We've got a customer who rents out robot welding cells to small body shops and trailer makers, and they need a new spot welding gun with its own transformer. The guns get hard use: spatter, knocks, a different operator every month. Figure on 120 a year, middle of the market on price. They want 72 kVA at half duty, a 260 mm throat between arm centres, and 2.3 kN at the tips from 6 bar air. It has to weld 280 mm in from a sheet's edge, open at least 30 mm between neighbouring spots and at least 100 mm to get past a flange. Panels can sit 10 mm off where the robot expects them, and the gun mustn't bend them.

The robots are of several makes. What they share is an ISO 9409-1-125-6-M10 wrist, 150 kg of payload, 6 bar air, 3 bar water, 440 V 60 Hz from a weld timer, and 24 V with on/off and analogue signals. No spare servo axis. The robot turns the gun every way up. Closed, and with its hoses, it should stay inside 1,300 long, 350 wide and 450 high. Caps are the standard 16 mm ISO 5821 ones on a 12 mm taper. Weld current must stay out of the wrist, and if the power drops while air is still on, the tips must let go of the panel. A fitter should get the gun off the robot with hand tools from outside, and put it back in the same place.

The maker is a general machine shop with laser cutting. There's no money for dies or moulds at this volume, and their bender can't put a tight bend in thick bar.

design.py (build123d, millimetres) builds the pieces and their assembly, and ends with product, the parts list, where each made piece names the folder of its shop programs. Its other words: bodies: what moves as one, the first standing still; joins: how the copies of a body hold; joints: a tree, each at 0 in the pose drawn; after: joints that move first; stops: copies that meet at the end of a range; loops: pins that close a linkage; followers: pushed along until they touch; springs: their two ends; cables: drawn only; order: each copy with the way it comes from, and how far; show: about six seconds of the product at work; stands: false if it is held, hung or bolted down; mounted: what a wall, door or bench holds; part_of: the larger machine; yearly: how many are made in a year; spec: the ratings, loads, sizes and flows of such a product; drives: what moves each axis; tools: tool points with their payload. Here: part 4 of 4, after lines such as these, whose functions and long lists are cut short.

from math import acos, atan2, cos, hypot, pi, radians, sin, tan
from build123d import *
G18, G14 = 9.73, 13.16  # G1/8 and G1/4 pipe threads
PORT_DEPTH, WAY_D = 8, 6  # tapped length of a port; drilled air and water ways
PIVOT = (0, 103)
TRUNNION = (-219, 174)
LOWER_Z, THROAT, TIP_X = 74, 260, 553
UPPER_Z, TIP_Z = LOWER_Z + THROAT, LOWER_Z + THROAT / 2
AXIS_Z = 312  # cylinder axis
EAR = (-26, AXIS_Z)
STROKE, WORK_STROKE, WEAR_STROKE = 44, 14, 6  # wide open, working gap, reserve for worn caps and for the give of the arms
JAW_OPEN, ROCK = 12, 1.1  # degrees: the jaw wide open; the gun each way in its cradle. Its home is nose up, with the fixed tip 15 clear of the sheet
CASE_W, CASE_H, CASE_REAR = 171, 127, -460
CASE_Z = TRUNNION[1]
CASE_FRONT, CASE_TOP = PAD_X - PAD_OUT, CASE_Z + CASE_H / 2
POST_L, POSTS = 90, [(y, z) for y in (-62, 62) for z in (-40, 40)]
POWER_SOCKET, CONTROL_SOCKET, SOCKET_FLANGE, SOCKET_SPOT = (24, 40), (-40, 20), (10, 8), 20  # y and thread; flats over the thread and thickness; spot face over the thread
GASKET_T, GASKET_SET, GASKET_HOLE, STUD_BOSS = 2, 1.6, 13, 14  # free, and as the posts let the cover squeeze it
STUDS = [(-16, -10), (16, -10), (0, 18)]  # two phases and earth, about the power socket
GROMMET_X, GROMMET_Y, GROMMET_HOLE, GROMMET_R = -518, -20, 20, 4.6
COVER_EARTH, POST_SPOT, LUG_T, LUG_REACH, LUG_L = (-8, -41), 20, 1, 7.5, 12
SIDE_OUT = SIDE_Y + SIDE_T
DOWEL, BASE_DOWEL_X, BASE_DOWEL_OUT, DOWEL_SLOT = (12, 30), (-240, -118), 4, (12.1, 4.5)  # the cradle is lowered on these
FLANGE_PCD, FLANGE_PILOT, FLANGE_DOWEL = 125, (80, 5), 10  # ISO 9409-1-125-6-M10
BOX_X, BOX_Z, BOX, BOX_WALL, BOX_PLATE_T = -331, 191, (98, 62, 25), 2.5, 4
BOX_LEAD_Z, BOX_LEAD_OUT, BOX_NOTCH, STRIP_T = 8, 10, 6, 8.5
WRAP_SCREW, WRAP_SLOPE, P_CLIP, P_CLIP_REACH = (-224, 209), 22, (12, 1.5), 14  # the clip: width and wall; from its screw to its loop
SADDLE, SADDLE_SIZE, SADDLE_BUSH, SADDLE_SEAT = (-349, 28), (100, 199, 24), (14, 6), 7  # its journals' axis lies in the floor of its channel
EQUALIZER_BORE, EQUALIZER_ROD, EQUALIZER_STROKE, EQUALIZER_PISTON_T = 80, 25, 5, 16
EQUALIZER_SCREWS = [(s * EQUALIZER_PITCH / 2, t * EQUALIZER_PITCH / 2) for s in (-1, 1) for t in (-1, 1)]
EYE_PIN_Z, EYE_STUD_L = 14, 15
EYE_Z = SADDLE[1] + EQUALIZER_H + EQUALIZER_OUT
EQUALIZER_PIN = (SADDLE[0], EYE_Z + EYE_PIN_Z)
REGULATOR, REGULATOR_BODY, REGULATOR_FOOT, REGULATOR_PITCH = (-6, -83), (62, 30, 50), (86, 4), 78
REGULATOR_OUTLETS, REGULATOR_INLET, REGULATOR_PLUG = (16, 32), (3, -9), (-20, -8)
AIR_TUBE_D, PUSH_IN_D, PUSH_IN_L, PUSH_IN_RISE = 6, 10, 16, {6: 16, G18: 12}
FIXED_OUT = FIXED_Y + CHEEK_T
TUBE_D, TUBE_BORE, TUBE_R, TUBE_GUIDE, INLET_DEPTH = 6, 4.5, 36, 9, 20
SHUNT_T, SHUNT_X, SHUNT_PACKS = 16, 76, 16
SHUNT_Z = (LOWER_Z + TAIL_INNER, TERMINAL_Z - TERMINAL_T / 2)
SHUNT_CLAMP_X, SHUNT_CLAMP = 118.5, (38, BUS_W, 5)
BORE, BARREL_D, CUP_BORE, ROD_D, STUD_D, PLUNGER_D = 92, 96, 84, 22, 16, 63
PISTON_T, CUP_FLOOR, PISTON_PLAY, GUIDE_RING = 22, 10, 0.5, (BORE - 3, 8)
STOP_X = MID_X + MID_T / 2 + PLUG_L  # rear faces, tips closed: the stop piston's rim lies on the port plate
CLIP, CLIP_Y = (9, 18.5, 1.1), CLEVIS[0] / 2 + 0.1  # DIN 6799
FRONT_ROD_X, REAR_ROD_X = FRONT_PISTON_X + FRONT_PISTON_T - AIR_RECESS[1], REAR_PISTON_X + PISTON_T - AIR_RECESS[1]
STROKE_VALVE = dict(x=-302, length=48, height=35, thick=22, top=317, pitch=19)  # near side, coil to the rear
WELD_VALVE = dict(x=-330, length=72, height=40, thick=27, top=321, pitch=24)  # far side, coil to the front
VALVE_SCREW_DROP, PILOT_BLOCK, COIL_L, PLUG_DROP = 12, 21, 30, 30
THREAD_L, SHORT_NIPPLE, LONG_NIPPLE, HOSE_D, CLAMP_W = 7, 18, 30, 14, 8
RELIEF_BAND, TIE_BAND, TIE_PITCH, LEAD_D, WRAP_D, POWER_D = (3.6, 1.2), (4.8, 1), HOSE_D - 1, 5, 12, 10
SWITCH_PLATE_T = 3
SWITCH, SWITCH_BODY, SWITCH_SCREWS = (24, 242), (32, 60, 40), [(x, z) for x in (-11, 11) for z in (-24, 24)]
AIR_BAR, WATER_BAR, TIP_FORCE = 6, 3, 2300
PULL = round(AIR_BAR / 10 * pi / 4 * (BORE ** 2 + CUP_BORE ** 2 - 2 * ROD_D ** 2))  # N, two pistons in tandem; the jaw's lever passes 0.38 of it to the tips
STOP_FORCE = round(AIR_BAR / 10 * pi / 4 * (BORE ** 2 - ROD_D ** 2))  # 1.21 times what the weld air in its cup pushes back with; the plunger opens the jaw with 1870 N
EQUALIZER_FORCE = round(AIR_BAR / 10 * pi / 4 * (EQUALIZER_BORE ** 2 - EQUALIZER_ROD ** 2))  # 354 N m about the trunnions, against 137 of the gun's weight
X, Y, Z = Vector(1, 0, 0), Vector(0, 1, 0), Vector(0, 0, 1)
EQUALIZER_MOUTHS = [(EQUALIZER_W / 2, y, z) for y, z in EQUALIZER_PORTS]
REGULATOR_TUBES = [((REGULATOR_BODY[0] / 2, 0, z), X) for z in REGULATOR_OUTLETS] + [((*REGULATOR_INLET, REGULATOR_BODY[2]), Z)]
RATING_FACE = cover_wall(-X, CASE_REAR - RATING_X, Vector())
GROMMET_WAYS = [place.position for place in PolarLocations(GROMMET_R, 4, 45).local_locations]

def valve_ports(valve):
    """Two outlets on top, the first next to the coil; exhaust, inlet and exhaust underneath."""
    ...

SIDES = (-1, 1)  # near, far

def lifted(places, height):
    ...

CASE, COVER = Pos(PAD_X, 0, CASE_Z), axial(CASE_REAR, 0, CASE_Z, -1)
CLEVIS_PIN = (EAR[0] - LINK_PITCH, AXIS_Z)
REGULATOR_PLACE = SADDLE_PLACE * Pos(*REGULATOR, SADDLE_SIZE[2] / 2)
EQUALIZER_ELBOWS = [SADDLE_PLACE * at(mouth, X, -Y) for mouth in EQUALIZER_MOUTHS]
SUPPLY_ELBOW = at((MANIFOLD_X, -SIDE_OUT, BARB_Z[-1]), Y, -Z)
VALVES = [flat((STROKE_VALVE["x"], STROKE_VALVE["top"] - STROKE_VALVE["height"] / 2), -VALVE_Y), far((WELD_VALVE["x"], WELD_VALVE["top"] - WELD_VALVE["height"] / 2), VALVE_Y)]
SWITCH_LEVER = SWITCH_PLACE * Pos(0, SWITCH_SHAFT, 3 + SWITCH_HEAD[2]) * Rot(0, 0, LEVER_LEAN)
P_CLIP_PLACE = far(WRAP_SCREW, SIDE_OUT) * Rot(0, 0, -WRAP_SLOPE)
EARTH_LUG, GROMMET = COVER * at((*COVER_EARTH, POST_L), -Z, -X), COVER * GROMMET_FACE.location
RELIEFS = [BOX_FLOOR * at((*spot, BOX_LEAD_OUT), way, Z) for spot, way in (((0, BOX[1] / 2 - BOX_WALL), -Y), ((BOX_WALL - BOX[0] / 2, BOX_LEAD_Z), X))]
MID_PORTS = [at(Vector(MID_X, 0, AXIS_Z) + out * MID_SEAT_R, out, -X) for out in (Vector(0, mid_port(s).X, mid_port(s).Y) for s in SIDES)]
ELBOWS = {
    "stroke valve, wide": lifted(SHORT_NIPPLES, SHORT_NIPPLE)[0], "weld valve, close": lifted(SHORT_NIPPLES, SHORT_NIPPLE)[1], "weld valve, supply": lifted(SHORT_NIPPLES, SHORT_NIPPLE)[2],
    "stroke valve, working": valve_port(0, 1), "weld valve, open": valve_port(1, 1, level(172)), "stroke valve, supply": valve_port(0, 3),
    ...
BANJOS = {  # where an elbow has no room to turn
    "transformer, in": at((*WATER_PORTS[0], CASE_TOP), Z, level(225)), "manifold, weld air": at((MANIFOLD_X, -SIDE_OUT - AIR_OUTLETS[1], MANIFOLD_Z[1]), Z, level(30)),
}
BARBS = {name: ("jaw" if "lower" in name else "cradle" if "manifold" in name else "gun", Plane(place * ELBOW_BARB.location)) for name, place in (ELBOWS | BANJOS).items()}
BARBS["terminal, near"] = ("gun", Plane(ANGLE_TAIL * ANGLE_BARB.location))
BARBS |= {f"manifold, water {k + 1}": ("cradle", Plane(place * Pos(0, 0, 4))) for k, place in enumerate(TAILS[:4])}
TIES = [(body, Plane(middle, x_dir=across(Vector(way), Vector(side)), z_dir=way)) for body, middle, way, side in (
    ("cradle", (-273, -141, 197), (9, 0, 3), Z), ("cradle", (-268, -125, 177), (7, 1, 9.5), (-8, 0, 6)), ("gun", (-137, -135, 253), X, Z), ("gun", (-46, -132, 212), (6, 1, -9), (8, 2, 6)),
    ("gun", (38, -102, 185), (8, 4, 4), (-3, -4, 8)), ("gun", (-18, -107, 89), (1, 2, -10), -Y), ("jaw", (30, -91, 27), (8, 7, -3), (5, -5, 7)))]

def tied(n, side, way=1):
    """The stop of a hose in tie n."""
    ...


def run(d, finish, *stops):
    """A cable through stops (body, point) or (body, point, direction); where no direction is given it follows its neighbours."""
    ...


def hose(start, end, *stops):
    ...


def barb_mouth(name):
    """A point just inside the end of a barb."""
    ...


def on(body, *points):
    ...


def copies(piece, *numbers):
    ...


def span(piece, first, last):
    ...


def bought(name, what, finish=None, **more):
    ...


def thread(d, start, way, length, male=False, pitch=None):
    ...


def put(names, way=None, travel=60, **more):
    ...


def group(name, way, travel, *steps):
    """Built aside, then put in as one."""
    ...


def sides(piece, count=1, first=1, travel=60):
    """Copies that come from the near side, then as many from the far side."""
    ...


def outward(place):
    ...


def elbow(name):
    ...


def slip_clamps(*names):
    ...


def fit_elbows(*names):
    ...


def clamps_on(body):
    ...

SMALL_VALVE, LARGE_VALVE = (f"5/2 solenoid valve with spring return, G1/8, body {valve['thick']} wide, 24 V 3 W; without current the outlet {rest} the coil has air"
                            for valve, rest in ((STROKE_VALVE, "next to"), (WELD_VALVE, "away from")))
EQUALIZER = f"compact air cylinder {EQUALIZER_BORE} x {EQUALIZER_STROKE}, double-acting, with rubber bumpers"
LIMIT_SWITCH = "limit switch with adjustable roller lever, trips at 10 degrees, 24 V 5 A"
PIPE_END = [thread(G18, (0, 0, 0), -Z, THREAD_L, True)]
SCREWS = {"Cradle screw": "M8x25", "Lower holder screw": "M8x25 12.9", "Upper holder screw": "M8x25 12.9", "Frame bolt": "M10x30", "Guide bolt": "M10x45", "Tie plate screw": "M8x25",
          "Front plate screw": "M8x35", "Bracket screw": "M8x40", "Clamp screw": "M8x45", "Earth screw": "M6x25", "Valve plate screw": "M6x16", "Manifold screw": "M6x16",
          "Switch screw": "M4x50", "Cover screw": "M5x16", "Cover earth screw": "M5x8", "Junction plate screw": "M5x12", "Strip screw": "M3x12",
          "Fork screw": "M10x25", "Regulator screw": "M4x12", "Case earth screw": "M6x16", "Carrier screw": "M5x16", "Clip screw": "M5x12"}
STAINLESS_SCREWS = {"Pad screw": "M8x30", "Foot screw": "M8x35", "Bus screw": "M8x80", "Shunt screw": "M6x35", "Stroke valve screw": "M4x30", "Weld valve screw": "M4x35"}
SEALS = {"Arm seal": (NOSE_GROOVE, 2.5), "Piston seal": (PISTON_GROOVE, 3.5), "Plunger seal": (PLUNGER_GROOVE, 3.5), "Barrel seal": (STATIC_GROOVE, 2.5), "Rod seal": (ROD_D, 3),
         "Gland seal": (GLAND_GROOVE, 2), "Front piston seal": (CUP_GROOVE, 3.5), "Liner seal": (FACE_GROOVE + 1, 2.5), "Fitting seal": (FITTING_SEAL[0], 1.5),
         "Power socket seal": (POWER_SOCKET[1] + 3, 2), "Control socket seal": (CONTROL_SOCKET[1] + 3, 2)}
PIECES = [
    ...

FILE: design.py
    bought("Electrode cap", "electrode cap ISO 5821 F0-16-23, CuCrZr", "copper", material="copper", grams=27),
    bought("Water tube", "nylon tube 6 x 4.5, least bend radius 36", "white plastic", material="PA12", grams=7, flexible=True, tube=TUBE_D),
    bought("Shunt", "laminated copper foil shunt 50 x 16, press-welded ends", "copper", material="copper", grams=1600),
    bought("Bus strap", "laminated copper foil strap 50 x 16, press-welded ends", "copper", material="copper", grams=1300),
    bought("Earth strap", "braided copper earth strap 25 mm2 with M6 lugs", "nickel", material="copper", grams=28),
    bought("Equalizer cylinder", EQUALIZER, "aluminium", material="aluminium", grams=750,
           threads=[thread(10, (*spot, 0), Z, 18) for spot in EQUALIZER_SCREWS] + [thread(G18, mouth, -X, PORT_DEPTH + 1) for mouth in EQUALIZER_MOUTHS]),
    bought("Equalizer rod", EQUALIZER, "chrome", material="steel", grams=330, threads=[thread(STUD_D, (0, 0, 0), -Z, EYE_STUD_L + 3)]),
    bought("Equalizer regulator", "two-channel proportional pressure regulator 0 to 6 bar, 24 V 5 W; without current its upper outlet has the supply and the lower is vented", "black plastic", material="aluminium", grams=260),
    bought("Push-in elbow", "swivel push-in elbow G1/8 x 6", "nickel", material="brass", grams=14, threads=PIPE_END),
    bought("Supply elbow", "swivel push-in elbow M6 x 6", "nickel", material="brass", grams=11, threads=[thread(6, (0, 0, 0), -Z, 5, True)]),
    bought("Saddle bush", "wrapped plain bush 12 x 14 x 6", "bronze", material="bronze", grams=2), bought("Dowel", "ISO2338 {}x{}".format(*DOWEL), "steel"),
    bought("Rod scraper", "floating brass rod scraper 22 x 28 x 4", "brass", material="brass", grams=5),
    bought("Scraper ring", "plain snap ring for a 28 bore", "blackened steel", material="spring steel", grams=1.2, flexible=True),
    bought("Guide ring", f"split PTFE guide ring {BORE} x {GUIDE_RING[0]} x {GUIDE_RING[1]}", "#5d4a38 plastic", material="PTFE", grams=8, flexible=True),
    bought("Small link bush", "wrapped plain bush 12 x 14 x 20", "bronze", material="bronze", grams=6), bought("Large link bush", "wrapped plain bush 16 x 18 x 20", "bronze", material="bronze", grams=8),
    *[bought(name + part, what, finish, material=material, grams=round(grams * share), **({} if part else {"threads": [thread(G18, mouth, -out, PORT_DEPTH + 1) for mouth, out in valve_ports(valve)]}))
      for name, what, valve, grams in (("Stroke valve", SMALL_VALVE, STROKE_VALVE, 220), ("Weld valve", LARGE_VALVE, WELD_VALVE, 330))
      for part, finish, material, share in (("", "#cfd1ce paint", "aluminium", 0.5), (" coil", "black plastic", "PA6", 0.45), (" end", "black plastic", "PA6", 0.05))],
    bought("Switch body", LIMIT_SWITCH, "#dedad0 plastic", material="PBT", grams=110), bought("Switch head", LIMIT_SWITCH, "#8f9296 paint", material="zinc", grams=60),
    bought("Switch lever", LIMIT_SWITCH, "#d2d0c8 paint", material="steel", grams=40),
    bought("Hose elbow", "elbow hose tail G1/8 x 8", "brass", material="brass", grams=26, threads=PIPE_END), bought("Hose tail", "hose tail G1/8 x 8", "brass", material="brass", grams=10, threads=PIPE_END),
    bought("Angle hose tail", "45 degree hose tail G1/8 x 8", "brass", material="brass", grams=25, threads=PIPE_END), bought("Banjo", "banjo hose tail G1/8 x 8", "brass", material="brass", grams=26, threads=PIPE_END),
    *[bought(name, f"extension nipple G1/8 x {length}", "brass", material="brass", grams=length, threads=PIPE_END + [thread(G18, (0, 0, length), -Z, PORT_DEPTH)])
      for name, length in (("Short nipple", SHORT_NIPPLE), ("Long nipple", LONG_NIPPLE))],
    bought("Silencer", "flat sintered silencer with throttle G1/8", "brass", material="brass", grams=7, threads=PIPE_END), bought("Port plug", "socket pipe plug G1/8", "steel", material="stainless steel", grams=4, threads=PIPE_END),
    bought("Hose clamp", "worm-drive hose clamp 10 to 16", "stainless steel", material="stainless steel", grams=7), bought("Cable tie", "cable tie 4.8 wide", "black plastic", material="PA6", grams=0.5, flexible=True),
    *[bought(name, "ORING {:g}x{:g}".format(*size), "black rubber", material="rubber NBR") for name, size in SEALS.items()],
    *[bought(name, "ISO4762 " + size, "zinc flake steel" if "12.9" in size else "zinc steel") for name, size in SCREWS.items()], *[bought(f"Washer M{d}", f"ISO7089 M{d}", "zinc steel") for d in (5, 6, 8, 10)],
    bought("Trunnion screw", "ISO4762 M10x30", "blackened steel"), bought("Transformer screw", "ISO10642 M10x25", "blackened steel"), bought("Junction cover screw", "ISO10642 M4x35", "blackened steel"),
    *[bought(name, f"ISO4762 {size} A2", "stainless steel") for name, size in STAINLESS_SCREWS.items()], bought("Washer M4", "ISO7089 M4 A2", "stainless steel"),
    bought("Clevis set screw", "ISO4026 M5x8"), bought("Collar set screw", "ISO4026 M5x5"),
    bought("Flange screw", "ISO4762 M10x40", "zinc steel", hosted=True), bought("Saddle screw", "ISO10642 M10x25", "blackened steel"), bought("Sealing washer", "NYLON M5"),
    bought("Flange washer", "thick washer DIN 7349 10.5", "zinc steel", material="steel", grams=13), bought("Spring washer", "conical spring washer DIN 6796 8", "stainless steel", material="stainless steel", grams=3),
    bought("Lifting eye", "lifting eye bolt DIN 580 M8", "zinc steel", material="steel", grams=60, threads=[thread(8, (0, 0, 0), -Z, 13, True)]),
    bought("Tie rod nut", "ISO4032 M8", "zinc steel"), bought("Pin clip", f"DIN6799 {CLIP[0]}"),
]

# ---------------------------------------------------------------- order of assembly
def arm_steps(n, up):
    """Holder n with its arm, electrode and insulating tubes; up points from the arm to the tips."""
    return [put(f"Holder-{n}"), *group(f"arm {n}", X, 100, put(f"Arm-{n}"), put(f"Arm end-{n}", X, 40), put(f"Arm seal-{n}", -X, 20)), put(copies("Clamp screw", 2 * n - 1, 2 * n), -Y * up.Z),
            put(f"Water tube-{n}", in_place="threaded"), *group(f"fitting {n}", -X, 50, put(f"Tube fitting-{n}"), put(f"Fitting seal-{n}", X, 25)), put(f"Shank-{n}", up, 90), put(f"Electrode cap-{n}", up, 25),
            put(span("Insulating tube", 4 * n - 3, 4 * n), -Y, 70)]


def holder_bolts(screw, first):
    return sides("Washer M8", 4, first, 10) + sides(screw, 4)


def cheek_steps(n, side):
    """Bracket n with its screws, and the bolts that hold its cheek."""
    return [put(f"Cheek bracket-{n}", X, 20), put(span("Bracket screw", 3 * n - 2, 3 * n), X, 50), put(span("Washer M10", 2 * n - 1, 2 * n), Y * side, 10), put(span("Frame bolt", 2 * n - 1, 2 * n), Y * side)]


def foot_steps(n):
    return [put(f"Bus foot-{n}", X, 20), put(span("Spring washer", 4 * n - 3, 4 * n), X, 10), put(span("Pad screw", 4 * n - 3, 4 * n), X, 40)]


def lug_screws(n):
    """They are driven through the front plate's window."""
    return [put(span("Spring washer", 7 + 2 * n, 8 + 2 * n), X, 10), put(span("Foot screw", 2 * n - 1, 2 * n), X, 40)]


def valve_steps(n, side, name, *fittings):
    """Valve n is built on its plate, and slid forward with its straight hoses onto the cylinder's barbs."""
    pair = (2 * n - 1, 2 * n)
    return [*group(name.lower(), -X, 40, put([f"{name}{part}-1" for part in ("", " coil", " end")]), put(copies("Silencer", *pair), -Z, 15), *fittings,
                   put(f"Valve plate-{n}", -Y * side, 10), put(copies("Washer M4", *pair), Y * side, 8), put(copies(f"{name} screw", 1, 2), Y * side, 45)),
            put(copies("Washer M6", *pair), Y * side, 10), put(copies("Valve plate screw", *pair), Y * side, 25)]


CYLINDER = [
    put("Port plate-1"), put("Rod seal-2", X, 25), put("Barrel seal-2", X, 15), put("Barrel seal-3", -X, 15),
    *group("rear piston", -X, 110, put("Rear piston-1"), put("Piston seal-2", -X, 90), put("Guide ring-3", in_place="opened"), put("Plunger seal-1", -X, 15), put("Rear rod-1", X, 35)),
    *group("front piston", X, 30, put("Front piston-1"), put("Front piston seal-1", X, 15), put("Rod seal-4", -X, 15)), put("Front rod-1", X, 60),
    *group("stop piston", X, 170, put("Stop piston-1"), put("Piston seal-1", X, 15), put(copies("Guide ring", 1, 2), in_place="opened"), put("Rod seal-3", X, 15)),
    put("Front barrel-1", X, 170), put("Rear barrel-1", -X, 150), put("Return liner-1", -X, 75),
    *group("front cap", X, 70, put("Front cap-1"), put("Barrel seal-1", -X, 15),
           *group("gland", -X, 45, put("Rod gland-1"), put("Gland seal-1", X, 35), put("Rod seal-1", X, 20), put("Rod scraper-1", X, 10), put("Scraper ring-1", in_place="opened"))),
    put(span("Tie rod", 1, 4), -X, 25),
    *group("rear cap", -X, 45, put("Rear cap-1"), put("Liner seal-1", X, 10), put("Silencer-5", -X, 15)),
    put(span("Washer M8", 17, 20), -X, 20), put(span("Tie rod nut", 1, 4), -X, 20), put("Clevis-1", X, 25), put("Clevis set screw-1", Y, 20),
    *group("link", X, 40, put("Link-1"), put(["Small link bush-1", "Large link bush-1"], -Y, 25)), put("Clevis pin-1", -Y), put(copies("Pin clip", 1, 2), -X, 15),
    put(copies("Lifting eye", 1, 2), Z, 25),
    *[put(f"Long nipple-{k + 1}", outward(place), 15) for k, place in enumerate(MID_PORTS)], *fit_elbows("port plate, near", "port plate, far", "front cap", "rear cap"),
]
MOVING_CHEEKS = ["Near moving cheek-1", "Far moving cheek-1"]
MOVING_JAW = [
    *arm_steps(1, Z), *sides("Insulating sheet", travel=10), put("Shunt-1", Z, 20), put("Shunt clamp-1", X, 50), put(span("Washer M6", 7, 10), Z, 10), put(span("Shunt screw", 1, 4), Z, 38), put(span("Short tie sleeve", 1, 4), -Y, 80),
    *[step for n, s in zip((1, 2), SIDES) for step in group(f"moving cheek {n}", Y * s, 20, put(MOVING_CHEEKS[n - 1]), put(f"Pivot bush-{n}", Y * s, 20))],
    *holder_bolts("Lower holder screw", 1),
]
REAR_COVER = [
    put("Rear cover-1"), put("Rating plate-1", outward(COVER * RATING_FACE.location), 10), put(span("Plate rivet", 1, 4), outward(COVER * RATING_FACE.location), 10),
    put("Grommet-1", Z, 15), put("Earth lug-1", X, 15), put("Washer M5-1", X, 15), put("Cover earth screw-1", X, 20),
]
TERMINAL_BOX = [  # the sockets are wired before the cover goes on
    put(span("Cover post", 1, 4), -X, 20), put("Cover gasket-1", -X, 100), put("Socket carrier-1", -X, 100), put(copies("Carrier screw", 1, 2), -X, 25),
    put(["Power socket-1", "Control socket-1"], -X, 25), put(["Power socket seal-1", "Control socket seal-1"], -X, 45),
    *group("rear cover", -X, 135, *REAR_COVER), put(span("Sealing washer", 1, 4), -X, 10), put(span("Cover screw", 1, 4), -X, 25), put(["Power socket nut-1", "Control socket nut-1"], -X, 35),
]
GUN = [
    put(["Transformer case-1", "Transformer core-1", *span("Primary coil", 1, 3), "Secondary-1", "Pad potting-1"]),
    *foot_steps(1), *foot_steps(2), put("Earth strap-1", X, 40), put("Washer M6-15", X, 10), put("Case earth screw-1", X, 25),
    *group("front plate", X, 60, put("Front plate-1"), put(copies("Side block", 1, 2), -X, 20), put(span("Front plate screw", 1, 4), X, 45)),
    put("Earth screw-1", -Y, 35), *group("upper bus", X, 60, put("Upper bus-1"), put("Bus strap-1", -Z, 20)), *lug_screws(1), put("Terminal bar-1", X, 60), *lug_screws(2), put("Port plug-1", X, 15),
    *[step for n, way in ((1, Z), (2, -Z)) for step in (put(f"Tie plate-{n}", way, 20), put(span("Transformer screw", 2 * n - 1, 2 * n), way, 30), put(span("Tie plate screw", 4 * n - 3, 4 * n), way, 30))],
    *sides("Trunnion plate", travel=20), *sides("Washer M10", 2, 5, 10), *sides("Frame bolt", 2, 5), *fit_elbows("transformer, out"), *fit_elbows("transformer, in"),
    *group("cylinder", -X, 100, *CYLINDER), put(span("Front plate screw", 5, 8), X, 45),
    put("Far fixed cheek-1", X, 60), *cheek_steps(2, 1),
    *group("moving jaw", X, 220, *MOVING_JAW), put("Pivot shim-2", -Z, 60), put("Pivot pin-1", -Y, 150), put("Pivot shim-1", -Y, 40),
    put("Shunt clamp-2", X, 50), put(span("Washer M6", 11, 14), -Z, 10), put(span("Shunt screw", 5, 8), -Z, 36),
    put("Angle hose tail-1", -Y, 15), put("Holder spacer-2", Z, 80), put("Insulating sheet-3", Z, 80), put(span("Long tie sleeve", 1, 4), -Y, 30),
    *group("fixed arm", -Y, 100, *arm_steps(2, -Z)), put("Insulating sheet-4", -Y, 30), put("Holder spacer-1", -Y, 30),
    put("Near fixed cheek-1", -Y, 45), *cheek_steps(1, -1), *sides("Pivot washer", travel=30), *sides("Pivot nut", travel=30),
    put("Switch plate-1", -Y, 10), *holder_bolts("Upper holder screw", 9), put(copies("Bus screw", 1, 2), Z, 90),
    put(copies("Pin collar", 1, 2), Z, 45), put("Ear pin-1", -Y, 100), put(copies("Collar set screw", 1, 2), Z, 15),
    put(["Switch body-1", "Switch head-1", "Switch lever-1"], -Y, 30), put(span("Switch screw", 1, 4), -Y, 55),
    *valve_steps(1, -1, "Stroke valve", *fit_elbows("stroke valve, working", "stroke valve, supply"), put("Short nipple-1", Z, 15), *fit_elbows("stroke valve, wide")),
    *valve_steps(2, 1, "Weld valve", put("Short nipple-3", -Z, 15), *fit_elbows("weld valve, open", "weld valve, supply"), put("Short nipple-2", Z, 15), *fit_elbows("weld valve, close")),
    put("Long nipple-3", Y, 15), *fit_elbows("upper holder, in", "upper holder, out", "lower holder, in", "lower holder, out", "terminal, far"),
    *TERMINAL_BOX, *sides("Guide sleeve", 2, travel=10), put("Equalizer fork-1", -Z, 20), put(copies("Fork screw", 1, 2), -Z, 40),
]
EYE = [put("Rod eye-1"), put("Small link bush-2", -Y, 25)]
EQUALIZER_STEPS = [
    put("Saddle-1"), put("Dowel-5", -Y, 35), put("Dowel-6", Y, 35), put(["Equalizer cylinder-1", "Equalizer rod-1"], Z, 20), put(span("Saddle screw", 1, 4), -Z, 30), *group("rod eye", Z, 20, *EYE),
    put(copies("Push-in elbow", 1, 2), X, 15), put("Equalizer regulator-1", Z, 10), put(copies("Regulator screw", 1, 2), Z, 20),
]
MANIFOLD_STEPS = [put("Manifold-1"), put("Supply elbow-1", Y, 15), put(span("Hose tail", 1, 4), X, 15), put(span("Hose tail", 5, 9), -X, 15), *fit_elbows("manifold, stroke air"), *fit_elbows("manifold, weld air")]
GUN_IN_CRADLE = [
    *GUN, *group("equalizer", -Z, 40, *EQUALIZER_STEPS), put("Clevis pin-2", -Y, 55), put(copies("Pin clip", 3, 4), -X, 15),
    *group("near side plate", -Y, 40, put("Near side plate-1"), put("Trunnion bush-1", -Y, 20), put("Saddle bush-1", Y, 10), put("Tie bar-1", Y, 20), put("Washer M8-27", -Y, 10), put("Cradle screw-7", -Y, 30)),
    *group("far side plate", Y, 40, put("Far side plate-1"), put("Trunnion bush-2", Y, 20), put("Saddle bush-2", -Y, 10)), put("Washer M8-28", Y, 10), put("Cradle screw-8", Y, 30),
    *sides("Trunnion pin", travel=30), *sides("Trunnion screw", travel=45), *sides("Guide washer", 2, travel=10), *sides("Washer M10", 2, 9, 10), *sides("Guide bolt", 2),
    *group("manifold", -Y, 30, *MANIFOLD_STEPS), put(copies("Washer M6", 5, 6), -Y, 8), put(copies("Manifold screw", 1, 2), -Y, 25),
    put("Junction plate-1", Y, 10), put(copies("Junction plate screw", 1, 2), Y, 20), put("Terminal strip-1", Y, 10), put(copies("Strip screw", 1, 2), Y, 20),
    put(copies("Relief tie", 1, 2), in_place="tied"), put("Junction cover-1", Y, 30), put(copies("Junction cover screw", 1, 2), Y, 45),
    put("P-clip-1", Y, 20), put("Washer M5-2", Y, 10), put("Clip screw-1", Y, 20),
    *slip_clamps(*[name for name in BARBS if name not in ELBOWS | BANJOS]), put(span("Cable tie", 1, len(TIES)), in_place="tied"),
]
ORDER = [  # the base plate goes on the robot's wrist while it is bare; the finished gun is lowered on its dowels, and comes off again by six screws outside
    put("Base plate-1"), *sides("Dowel", 2, travel=35), put("Insulating disc-1", -Z, 15), put(span("Flange sleeve", 1, 6), Z, 25), put(span("Flange washer", 1, 6), Z, 10), put(span("Flange screw", 1, 6), Z, 50),
    *group("gun", Z, 60, *GUN_IN_CRADLE), *sides("Washer M8", 3, 21, 10), *sides("Cradle screw", 3, travel=30),
]


def placed(steps):
    return [name for step in steps for name in (placed(step["steps"]) if "group" in step else step["put"]) if not name.startswith("@")]


MOVING = {
    "jaw": [name for name in placed(MOVING_JAW) if name != "Shunt-1"] + ["Ear pin-1", *copies("Pin collar", 1, 2), *copies("Collar set screw", 1, 2), elbow("lower holder, in"), elbow("lower holder, out"), *clamps_on("jaw")],
    "rod": ["Front rod-1", "Rear rod-1", "Front piston-1", "Rear piston-1", "Piston seal-2", "Front piston seal-1", "Guide ring-3", "Plunger seal-1", "Rod seal-4", "Clevis-1", "Clevis set screw-1",
            "Clevis pin-1", *copies("Pin clip", 1, 2)],
    "stop piston": ["Stop piston-1", "Piston seal-1", *copies("Guide ring", 1, 2), "Rod seal-3"],
    "link": ["Link-1", "Small link bush-1", "Large link bush-1"],
    "switch lever": ["Switch lever-1"],
    "saddle": [name for name in placed(EQUALIZER_STEPS) if name not in ("Equalizer rod-1", *placed(EYE))],
    "equalizer rod": ["Equalizer rod-1", *placed(EYE)],
}
ROCKING = (placed(GUN) + [name for name in clamps_on("gun") if name not in placed(GUN)] + copies("Trunnion pin", 1, 2) + copies("Trunnion screw", 1, 2) + span("Guide washer", 1, 4) + span("Washer M10", 9, 12)
           + span("Guide bolt", 1, 4) + ["Clevis pin-2", *copies("Pin clip", 3, 4)])

HOSES = [
    # Water, first circuit: upper arm, terminal bar and lower arm in series
    hose("manifold, water 4", "upper holder, in", tied(0, 1), *on("gun", (-231, -140, 231), (-183, -138, 253)), tied(2, 1), *on("gun", (-83, -134, 250)), tied(3, 1),
         *on("gun", (-6, -122, 189)), tied(4, 1), *on("gun", (64, -92, 225), (70, -87, 276), (71, -89, 333), (71, -68, 370))),
    hose("upper holder, out", "terminal, far", *on("gun", (73, 47, 379), (43, 74, 347), (34, 76, 296), (38, 74, 252), (64, 72, 225))),
    hose("terminal, near", "lower holder, in", tied(4, -1, -1), *on("gun", (7, -105, 155), (-13, -103, 124)), tied(5, -1), *on("gun", (-9, -96, 48)), tied(6, -1)),
    hose("manifold, water 3", "lower holder, out", ("cradle", (-297, -139, 181)), tied(0, -1), *on("gun", (-224, -140, 217), (-179, -138, 239)), tied(2, -1), *on("gun", (-92, -135, 238)), tied(3, -1),
         *on("gun", (-31, -126, 154)), tied(5, 1), *on("gun", (-2, -108, 50)), tied(6, 1), *on("jaw", (66, -60, 27), (92, -33, 27))),
    # Water, second circuit: the transformer
    hose("manifold, water 2", "transformer, out", ("cradle", (-295, -133, 159)), tied(1, 1), *on("gun", (-248, -124, 223), (-224, -114, 246))),
    hose("manifold, water 1", "transformer, in", ("cradle", (-290, -135, 138)), tied(1, -1), *on("gun", (-229, -125, 215), (-199, -115, 245))),
    # Air: supply to both valves, and from them to the four ports of the cylinder
    hose("manifold, stroke air", "stroke valve, supply", *on("cradle", (-266, -157, 259)), *on("gun", (-195, -165, 265), (-163, -121, 274), (-195, -76, 276))),
    hose("manifold, weld air", "weld valve, supply", *on("gun", (-300, -86, 250), (-277, -45, 247), (-284, 10, 247))),
    hose("stroke valve, wide", "port plate, near"), hose("stroke valve, working", "front cap"), hose("weld valve, close", "port plate, far"), hose("weld valve, open", "rear cap"),
]


def collet(body, place, mouth, out):
    """The end of a tube in a push-in fitting: its stop inside, and where it leaves."""
    plane = Plane(place)
    mouth, out = plane.from_local_coords(mouth), plane.from_local_coords(out) - plane.origin
    return [(body, mouth - out * 8, out), (body, mouth + out * 4, out)]


def air_tube(start, end):
    return run(AIR_TUBE_D, "#2c2c2e plastic", *start, *[(body, point, -way) for body, point, way in end[::-1]])


# The equalizer: from the manifold down between side plate and transformer to the regulator, and from that to both ends of its cylinder
AIR_TUBES = [air_tube(collet("cradle", SUPPLY_ELBOW, (PUSH_IN_L, 0, PUSH_IN_RISE[6]), X), collet("saddle", REGULATOR_PLACE, *REGULATOR_TUBES[2])),
             *[air_tube(collet("saddle", REGULATOR_PLACE, *outlet), collet("saddle", place, (PUSH_IN_L, 0, PUSH_IN_RISE[G18]), X)) for outlet, place in zip(REGULATOR_TUBES, EQUALIZER_ELBOWS)]]


def from_socket(n, *stops):
    """Lead n from the control socket, out of the grommet and forward over the cover; the four keep their places in the bundle."""
    plane, way = Plane(GROMMET), GROMMET_WAYS[n]
    hole, shift = plane.from_local_coords(way), plane.from_local_coords(way) - plane.origin
    return [("gun", (SOCKET_X, CONTROL_SOCKET[0] + 0.8 * shift.Y, CASE_Z - 0.8 * shift.X), X), ("gun", (hole.X + 12, hole.Y - 12, CASE_Z + 22)), ("gun", hole - plane.z_dir * 9, plane.z_dir),
            ("gun", hole + plane.z_dir * 3, plane.z_dir), ("gun", (GROMMET_X + 42, hole.Y, CASE_TOP + 24 - shift.X), X), *stops]


def coil_gland(k):
    """The end of a lead in the plug of valve k."""
    valve, plane = (STROKE_VALVE, WELD_VALVE)[k], Plane(VALVES[k])
    return "gun", plane.from_local_coords((11 - valve["length"] / 2 - PILOT_BLOCK, -valve["height"] / 2 - 20, valve["thick"] / 2)), -plane.x_dir


SOCKET_X, STUD_X, BOX_Y = CASE_REAR - POST_L + 20, CASE_REAR - 12, SIDE_OUT + BOX_PLATE_T + BOX_LEAD_OUT
WRAPPED = [("gun", (-164, 72, 255), Y), ("cradle", (-187, 114, 242)), ("cradle", (P_CLIP_PLACE * Pos(0, P_CLIP_REACH, WRAP_D / 2 + P_CLIP[1])).position, Plane(P_CLIP_PLACE).x_dir),
           ("cradle", (BOX_X + BOX[0] / 2 + 1, BOX_Y, BOX_Z + BOX_LEAD_Z), -X)]
LEADS = [
    *[run(POWER_D, finish, ("gun", (SOCKET_X, POWER_SOCKET[0] + y * 0.55, CASE_Z + z * 0.55), X), ("gun", (STUD_X, POWER_SOCKET[0] + y, CASE_Z + z), X))
      for (y, z), finish in zip(STUDS, ("black rubber", "black rubber", "#5a9a30 rubber"))],
    run(LEAD_D, "#5a9a30 rubber", ("gun", (EARTH_LUG * Pos(LUG_REACH, 0, LUG_L)).position, X), *on("gun", (-514, 24, 129), (-500, 47, 140), (-505, 53, 174), (-506, 44, 208), (-486, 28, 222)),
        ("gun", (CASE_REAR - 7, POWER_SOCKET[0], CASE_Z + STUDS[2][1] + STUD_BOSS / 2), -Z)),  # the cover's own earth, with slack to take it off
    run(LEAD_D, "black rubber", ("gun", (SOCKET_X, CONTROL_SOCKET[0], CASE_Z - 6), X), ("gun", (STUD_X, CONTROL_SOCKET[0], CASE_Z - 20), X)),
    run(LEAD_D, "black rubber", *from_socket(0, *on("gun", (-432, -28, 252), (-396, -30, 243), (-345, -34, 243), (-312, -48, 246), (-308, -73, 257)), coil_gland(0))),
    run(LEAD_D, "black rubber", *from_socket(3, *on("gun", (-430, -14, 254), (-396, 4, 245), (-372, 60, 247), (-352, 96, 254), (-322, 99, 258)), ("gun", (-300, 86, 261)), coil_gland(1))),
    run(LEAD_D, "black rubber", *from_socket(2, *on("gun", (-440, 4, 252), (-410, 40, 243), (-388, 92, 246)), ("cradle", (-358, BOX_Y - 3, 249)), ("cradle", (BOX_X, BOX_Y, 226), -Z),
                                             ("cradle", lifted(RELIEFS, RELIEF_BAND[0] / 2)[0].position, -Z), ("cradle", (BOX_X, BOX_Y, BOX_Z + 8), -Z))),
    run(LEAD_D, "black rubber", *from_socket(1, *on("gun", (-440, -38, 250), (-408, -68, 247)), ("gun", (-384, -91, 234)), ("gun", (-377, -93, 199), -Z),
                                             ("saddle", (REGULATOR_PLACE * Pos(*REGULATOR_PLUG, REGULATOR_BODY[2] + 14)).position, -Z))),
    run(LEAD_D, "black rubber", ("gun", (SWITCH[0], -FIXED_OUT - SWITCH_PLATE_T - SWITCH_BODY[2] / 2, SWITCH[1] - SWITCH_BODY[1] / 2 - 7), -Z),
        *on("gun", (10, -88, 186), (-14, -106, 196), (-48, -119, 226), (-90, -122, 252), (-140, -122, 260), (-190, -108, 263), (-226, -84, 260), (-240, -44, 245), (-222, -4, 246), (-184, 26, 252)),
        *WRAPPED, ("cradle", (BOX_X + 20, BOX_Y, BOX_Z + 8), -X)),
    run(WRAP_D, "white plastic", *WRAPPED),  # spiral wrap on the switch lead
]

product = {
    "name": "Robot spot welding gun",
    "yearly": 120,
    "pieces": {name: entry for piece in PIECES for name, entry in piece.items()},
    "bodies": {"cradle": ["Base plate-1"], "gun": [name for name in ROCKING if not any(name in body for body in MOVING.values())], **MOVING},
    "joins": [
        ["Trunnion bush-1", "Near side plate-1", "press"], ["Trunnion bush-2", "Far side plate-1", "press"], ["Rod gland-1", "Front cap-1", "press"], ["Grommet-1", "Rear cover-1", "press"],
        *[[f"Dowel-{n}", "Base plate-1" if n < 5 else "Saddle-1", "press"] for n in range(1, 7)], ["Saddle bush-1", "Near side plate-1", "press"], ["Saddle bush-2", "Far side plate-1", "press"],
        *[[name, "Base plate-1", "glue"] for name in ("Insulating disc-1", *span("Flange sleeve", 1, 6))],
        ["Small link bush-2", "Rod eye-1", "press"], ["Small link bush-1", "Link-1", "press"], ["Large link bush-1", "Link-1", "press"], *[[f"Pivot bush-{n}", MOVING_CHEEKS[n - 1], "press"] for n in (1, 2)],
        *[[f"Arm-{n}", f"Holder-{n}", "clamp"] for n in (1, 2)],
        ["Scraper ring-1", "Rod gland-1", "clamp"],  # it springs out against the floor of its groove
        *[[f"Arm end-{n}", f"Arm-{n}", "solder"] for n in (1, 2)], ["Bus strap-1", "Upper bus-1", "solder"],  # silver brazed by torch
        *[[f"{piece}-{n}", f"{base}-{n}", "press"] for n in (1, 2) for piece, base in (("Shank", "Arm end"), ("Electrode cap", "Shank"))],  # self-holding tapers that come off again
        *[[f"Water tube-{n}", f"Tube fitting-{n}", "press"] for n in (1, 2)],
    ],
    "joints": [
        {"name": "equalizer", "type": "hinge", "on": "cradle", "moves": "gun", "at": [TRUNNION[0], 0, TRUNNION[1]], "axis": [0, 1, 0], "range": [-ROCK, ROCK]},
        {"name": "saddle", "type": "hinge", "on": "cradle", "moves": "saddle", "at": [SADDLE[0], 0, SADDLE[1]], "axis": [0, 1, 0]},
        {"name": "equalizer rod", "type": "slide", "on": "saddle", "moves": "equalizer rod", "at": [SADDLE[0], 0, EYE_Z], "axis": [0, 0, 1], "range": [s * EQUALIZER_STROKE / 2 for s in SIDES]},
        {"name": "long stroke", "type": "slide", "on": "gun", "moves": "stop piston", "at": [STOP_X, 0, AXIS_Z], "axis": [1, 0, 0], "range": [0, STROKE - WORK_STROKE]},
        {"name": "rod", "type": "slide", "on": "gun", "moves": "rod", "at": [FRONT_ROD_X, 0, AXIS_Z], "axis": [1, 0, 0], "range": [0, STROKE], "after": {"long stroke": STROKE - WORK_STROKE}},
        {"name": "link", "type": "hinge", "on": "rod", "moves": "link", "at": [CLEVIS_PIN[0], 0, AXIS_Z], "axis": [0, 1, 0]},
        {"name": "jaw", "type": "hinge", "on": "gun", "moves": "jaw", "at": [PIVOT[0], 0, PIVOT[1]], "axis": [0, 1, 0], "range": [0, JAW_OPEN], "after": {"long stroke": STROKE - WORK_STROKE}},
        {"name": "switch lever", "type": "hinge", "on": "gun", "moves": "switch lever", "at": list(SWITCH_LEVER.position), "axis": [0, 1, 0], "range": [0, 70]},
    ],
    "loops": [{"between": ["link", "jaw"], "at": [EAR[0], 0, EAR[1]], "axis": [0, 1, 0]},
              {"between": ["equalizer rod", "gun"], "at": [EQUALIZER_PIN[0], 0, EQUALIZER_PIN[1]], "axis": [0, 1, 0]}],
    # With worn caps the rod and the jaw go on past 0, by up to 6 mm and 1.6 degrees
    "stops": [{"joint": "rod", "at": 0, "between": ["Electrode cap-1", "Electrode cap-2"]}, {"joint": "rod", "at": STROKE, "between": ["Front piston-1", "Stop piston-1"]},
              {"joint": "long stroke", "at": STROKE - WORK_STROKE, "between": ["Stop piston-1", "Front cap-1"]}, {"joint": "long stroke", "at": 0, "between": ["Stop piston-1", "Port plate-1"]},
              *[{"joint": "equalizer rod", "at": s * EQUALIZER_STROKE / 2, "between": ["Equalizer rod-1", "Equalizer cylinder-1"]} for s in SIDES]],
    "followers": [{"joint": "switch lever", "between": ["Switch lever-1", "Ear pin-1"], "toward": -1}],
    "springs": [{"copy": "Shunt-1", "from": ["gun", [SHUNT_CLAMP_X, 0, SHUNT_Z[1] - SHUNT_T / 2]], "to": ["jaw", [SHUNT_CLAMP_X, 0, SHUNT_Z[0] + SHUNT_T / 2]]}],
    "drives": [{"joint": "rod", "by": ["Front barrel-1", "Front piston-1"], "rated": PULL, "peak": PULL, "speed": 200},
               {"joint": "long stroke", "by": ["Front barrel-1", "Stop piston-1"], "rated": STOP_FORCE, "peak": STOP_FORCE, "speed": 150},
               {"joint": "equalizer rod", "by": ["Equalizer cylinder-1", "Equalizer rod-1"], "rated": EQUALIZER_FORCE, "peak": EQUALIZER_FORCE, "speed": 25}],
    "tools": [{"on": "Electrode cap-1", "at": [TIP_X, 0, TIP_Z], "payload_kg": 0}],  # the gun carries nothing: its load is the tip force
    # Supplies, all from the weld timer, which holds a two-pole 150 A breaker with residual-current trip, the 24 V fuse, the thyristors and the emergency stop in its own cabinet:
    # - 440 V AC at 60 Hz, 164 A at half duty: power socket, two phase leads and earth of 35 mm2, the transformer's studs. Its secondary gives 5 V and 14 kA to the caps.
    #   The socket's earth pole goes to the case's stud; from there a lead earths the cover, and the earth strap one side of the secondary.
    #   The disc and sleeves in the base plate keep stray weld current out of the robot's wrist, and so out of the trunnions.
    # - 24 V DC, 1 A: control socket. Poles 1 and 2 are the timer's output for the stroke valve, 3 and 4 that for the weld valve, each by a lead of 2 x 0.75 mm2.
    #   Poles 5 and 6 are its input from the open switch, through the terminal strip; 7 and 8 that from the thermostat, which blocks the firing.
    #   Poles 9 to 12 are the regulator's supply and its two set values, by a lead of 4 x 0.34 mm2. Between spots the equalizer pulls the gun home with the full supply;
    #   for a spot the robot sets the pressures that carry the gun's weight in that attitude, so that it floats.
    # - The emergency stop drops the 440 V and the 24 V. As with a blown fuse or a pulled plug, both valves spring back: the tips open, the jaw goes wide or stays wide,
    #   and the equalizer goes home. The stroke valve's coil selects the working gap, and the timer gives weld air only then.
    # - Air, 6 bar: top barb of the manifold. Water: its four lower barbs; 4 L/min through both caps, which takes 2 bar, and 2 L/min through the transformer.
    "cables": HOSES + AIR_TUBES + LEADS,
    "order": ORDER,
    "show": [{"move": {"rod": WORK_STROKE, "equalizer": -ROCK}, "seconds": 0.5}, {"move": {"rod": STROKE, "long stroke": STROKE - WORK_STROKE}, "seconds": 1},
             {"move": {"rod": STROKE}, "seconds": 0.4}, {"move": {"rod": WORK_STROKE, "long stroke": 0}, "seconds": 1},
             {"move": {"rod": 0, "equalizer": 0.4 * ROCK}, "seconds": 0.6}, {"move": {"rod": 0}, "seconds": 0.5},
             {"move": {"rod": WORK_STROKE, "equalizer": -ROCK}, "seconds": 0.6}, {"move": {"rod": 0, "equalizer": 0}, "seconds": 0.6}, {"move": {"rod": 0}, "seconds": 0.5}],
    "stands": False, "mounted": ["Base plate-1"], "part_of": "industrial robot",
    "spec": {
        "grams": 120000,
        "size": [1160, 290, 408], "mates": [["Base plate-1", f"PCD {FLANGE_PCD}"]], "volts": 440,
        "work": [{"drive": "rod", "by": "fluid", "out": "jaw", "travel": JAW_OPEN, "newtons": TIP_FORCE * (TIP_X - PIVOT[0]), "rated": PULL}],
        "loads": [*[{"on": f"Electrode cap-{n}", "newtons": TIP_FORCE, "way": [0, 0, way], "at": [TIP_X, 0, TIP_Z]} for n, way in ((1, -1), (2, 1))],
                  *[{"in": barrel, "bar": AIR_BAR} for barrel in ("Front barrel-1", "Rear barrel-1")]],
        "flows": [*[{"of": "water", "bar": WATER_BAR, "in": barb_mouth(start), "out": barb_mouth(end), "bore": 2}
                    for start, end in (("upper holder, in", "upper holder, out"), ("terminal, far", "terminal, near"), ("lower holder, in", "lower holder, out"))],
                  {"of": "air", "bar": AIR_BAR, "in": barb_mouth("manifold, stroke air"), "out": barb_mouth("manifold, weld air"), "bore": 4}],
    },
}
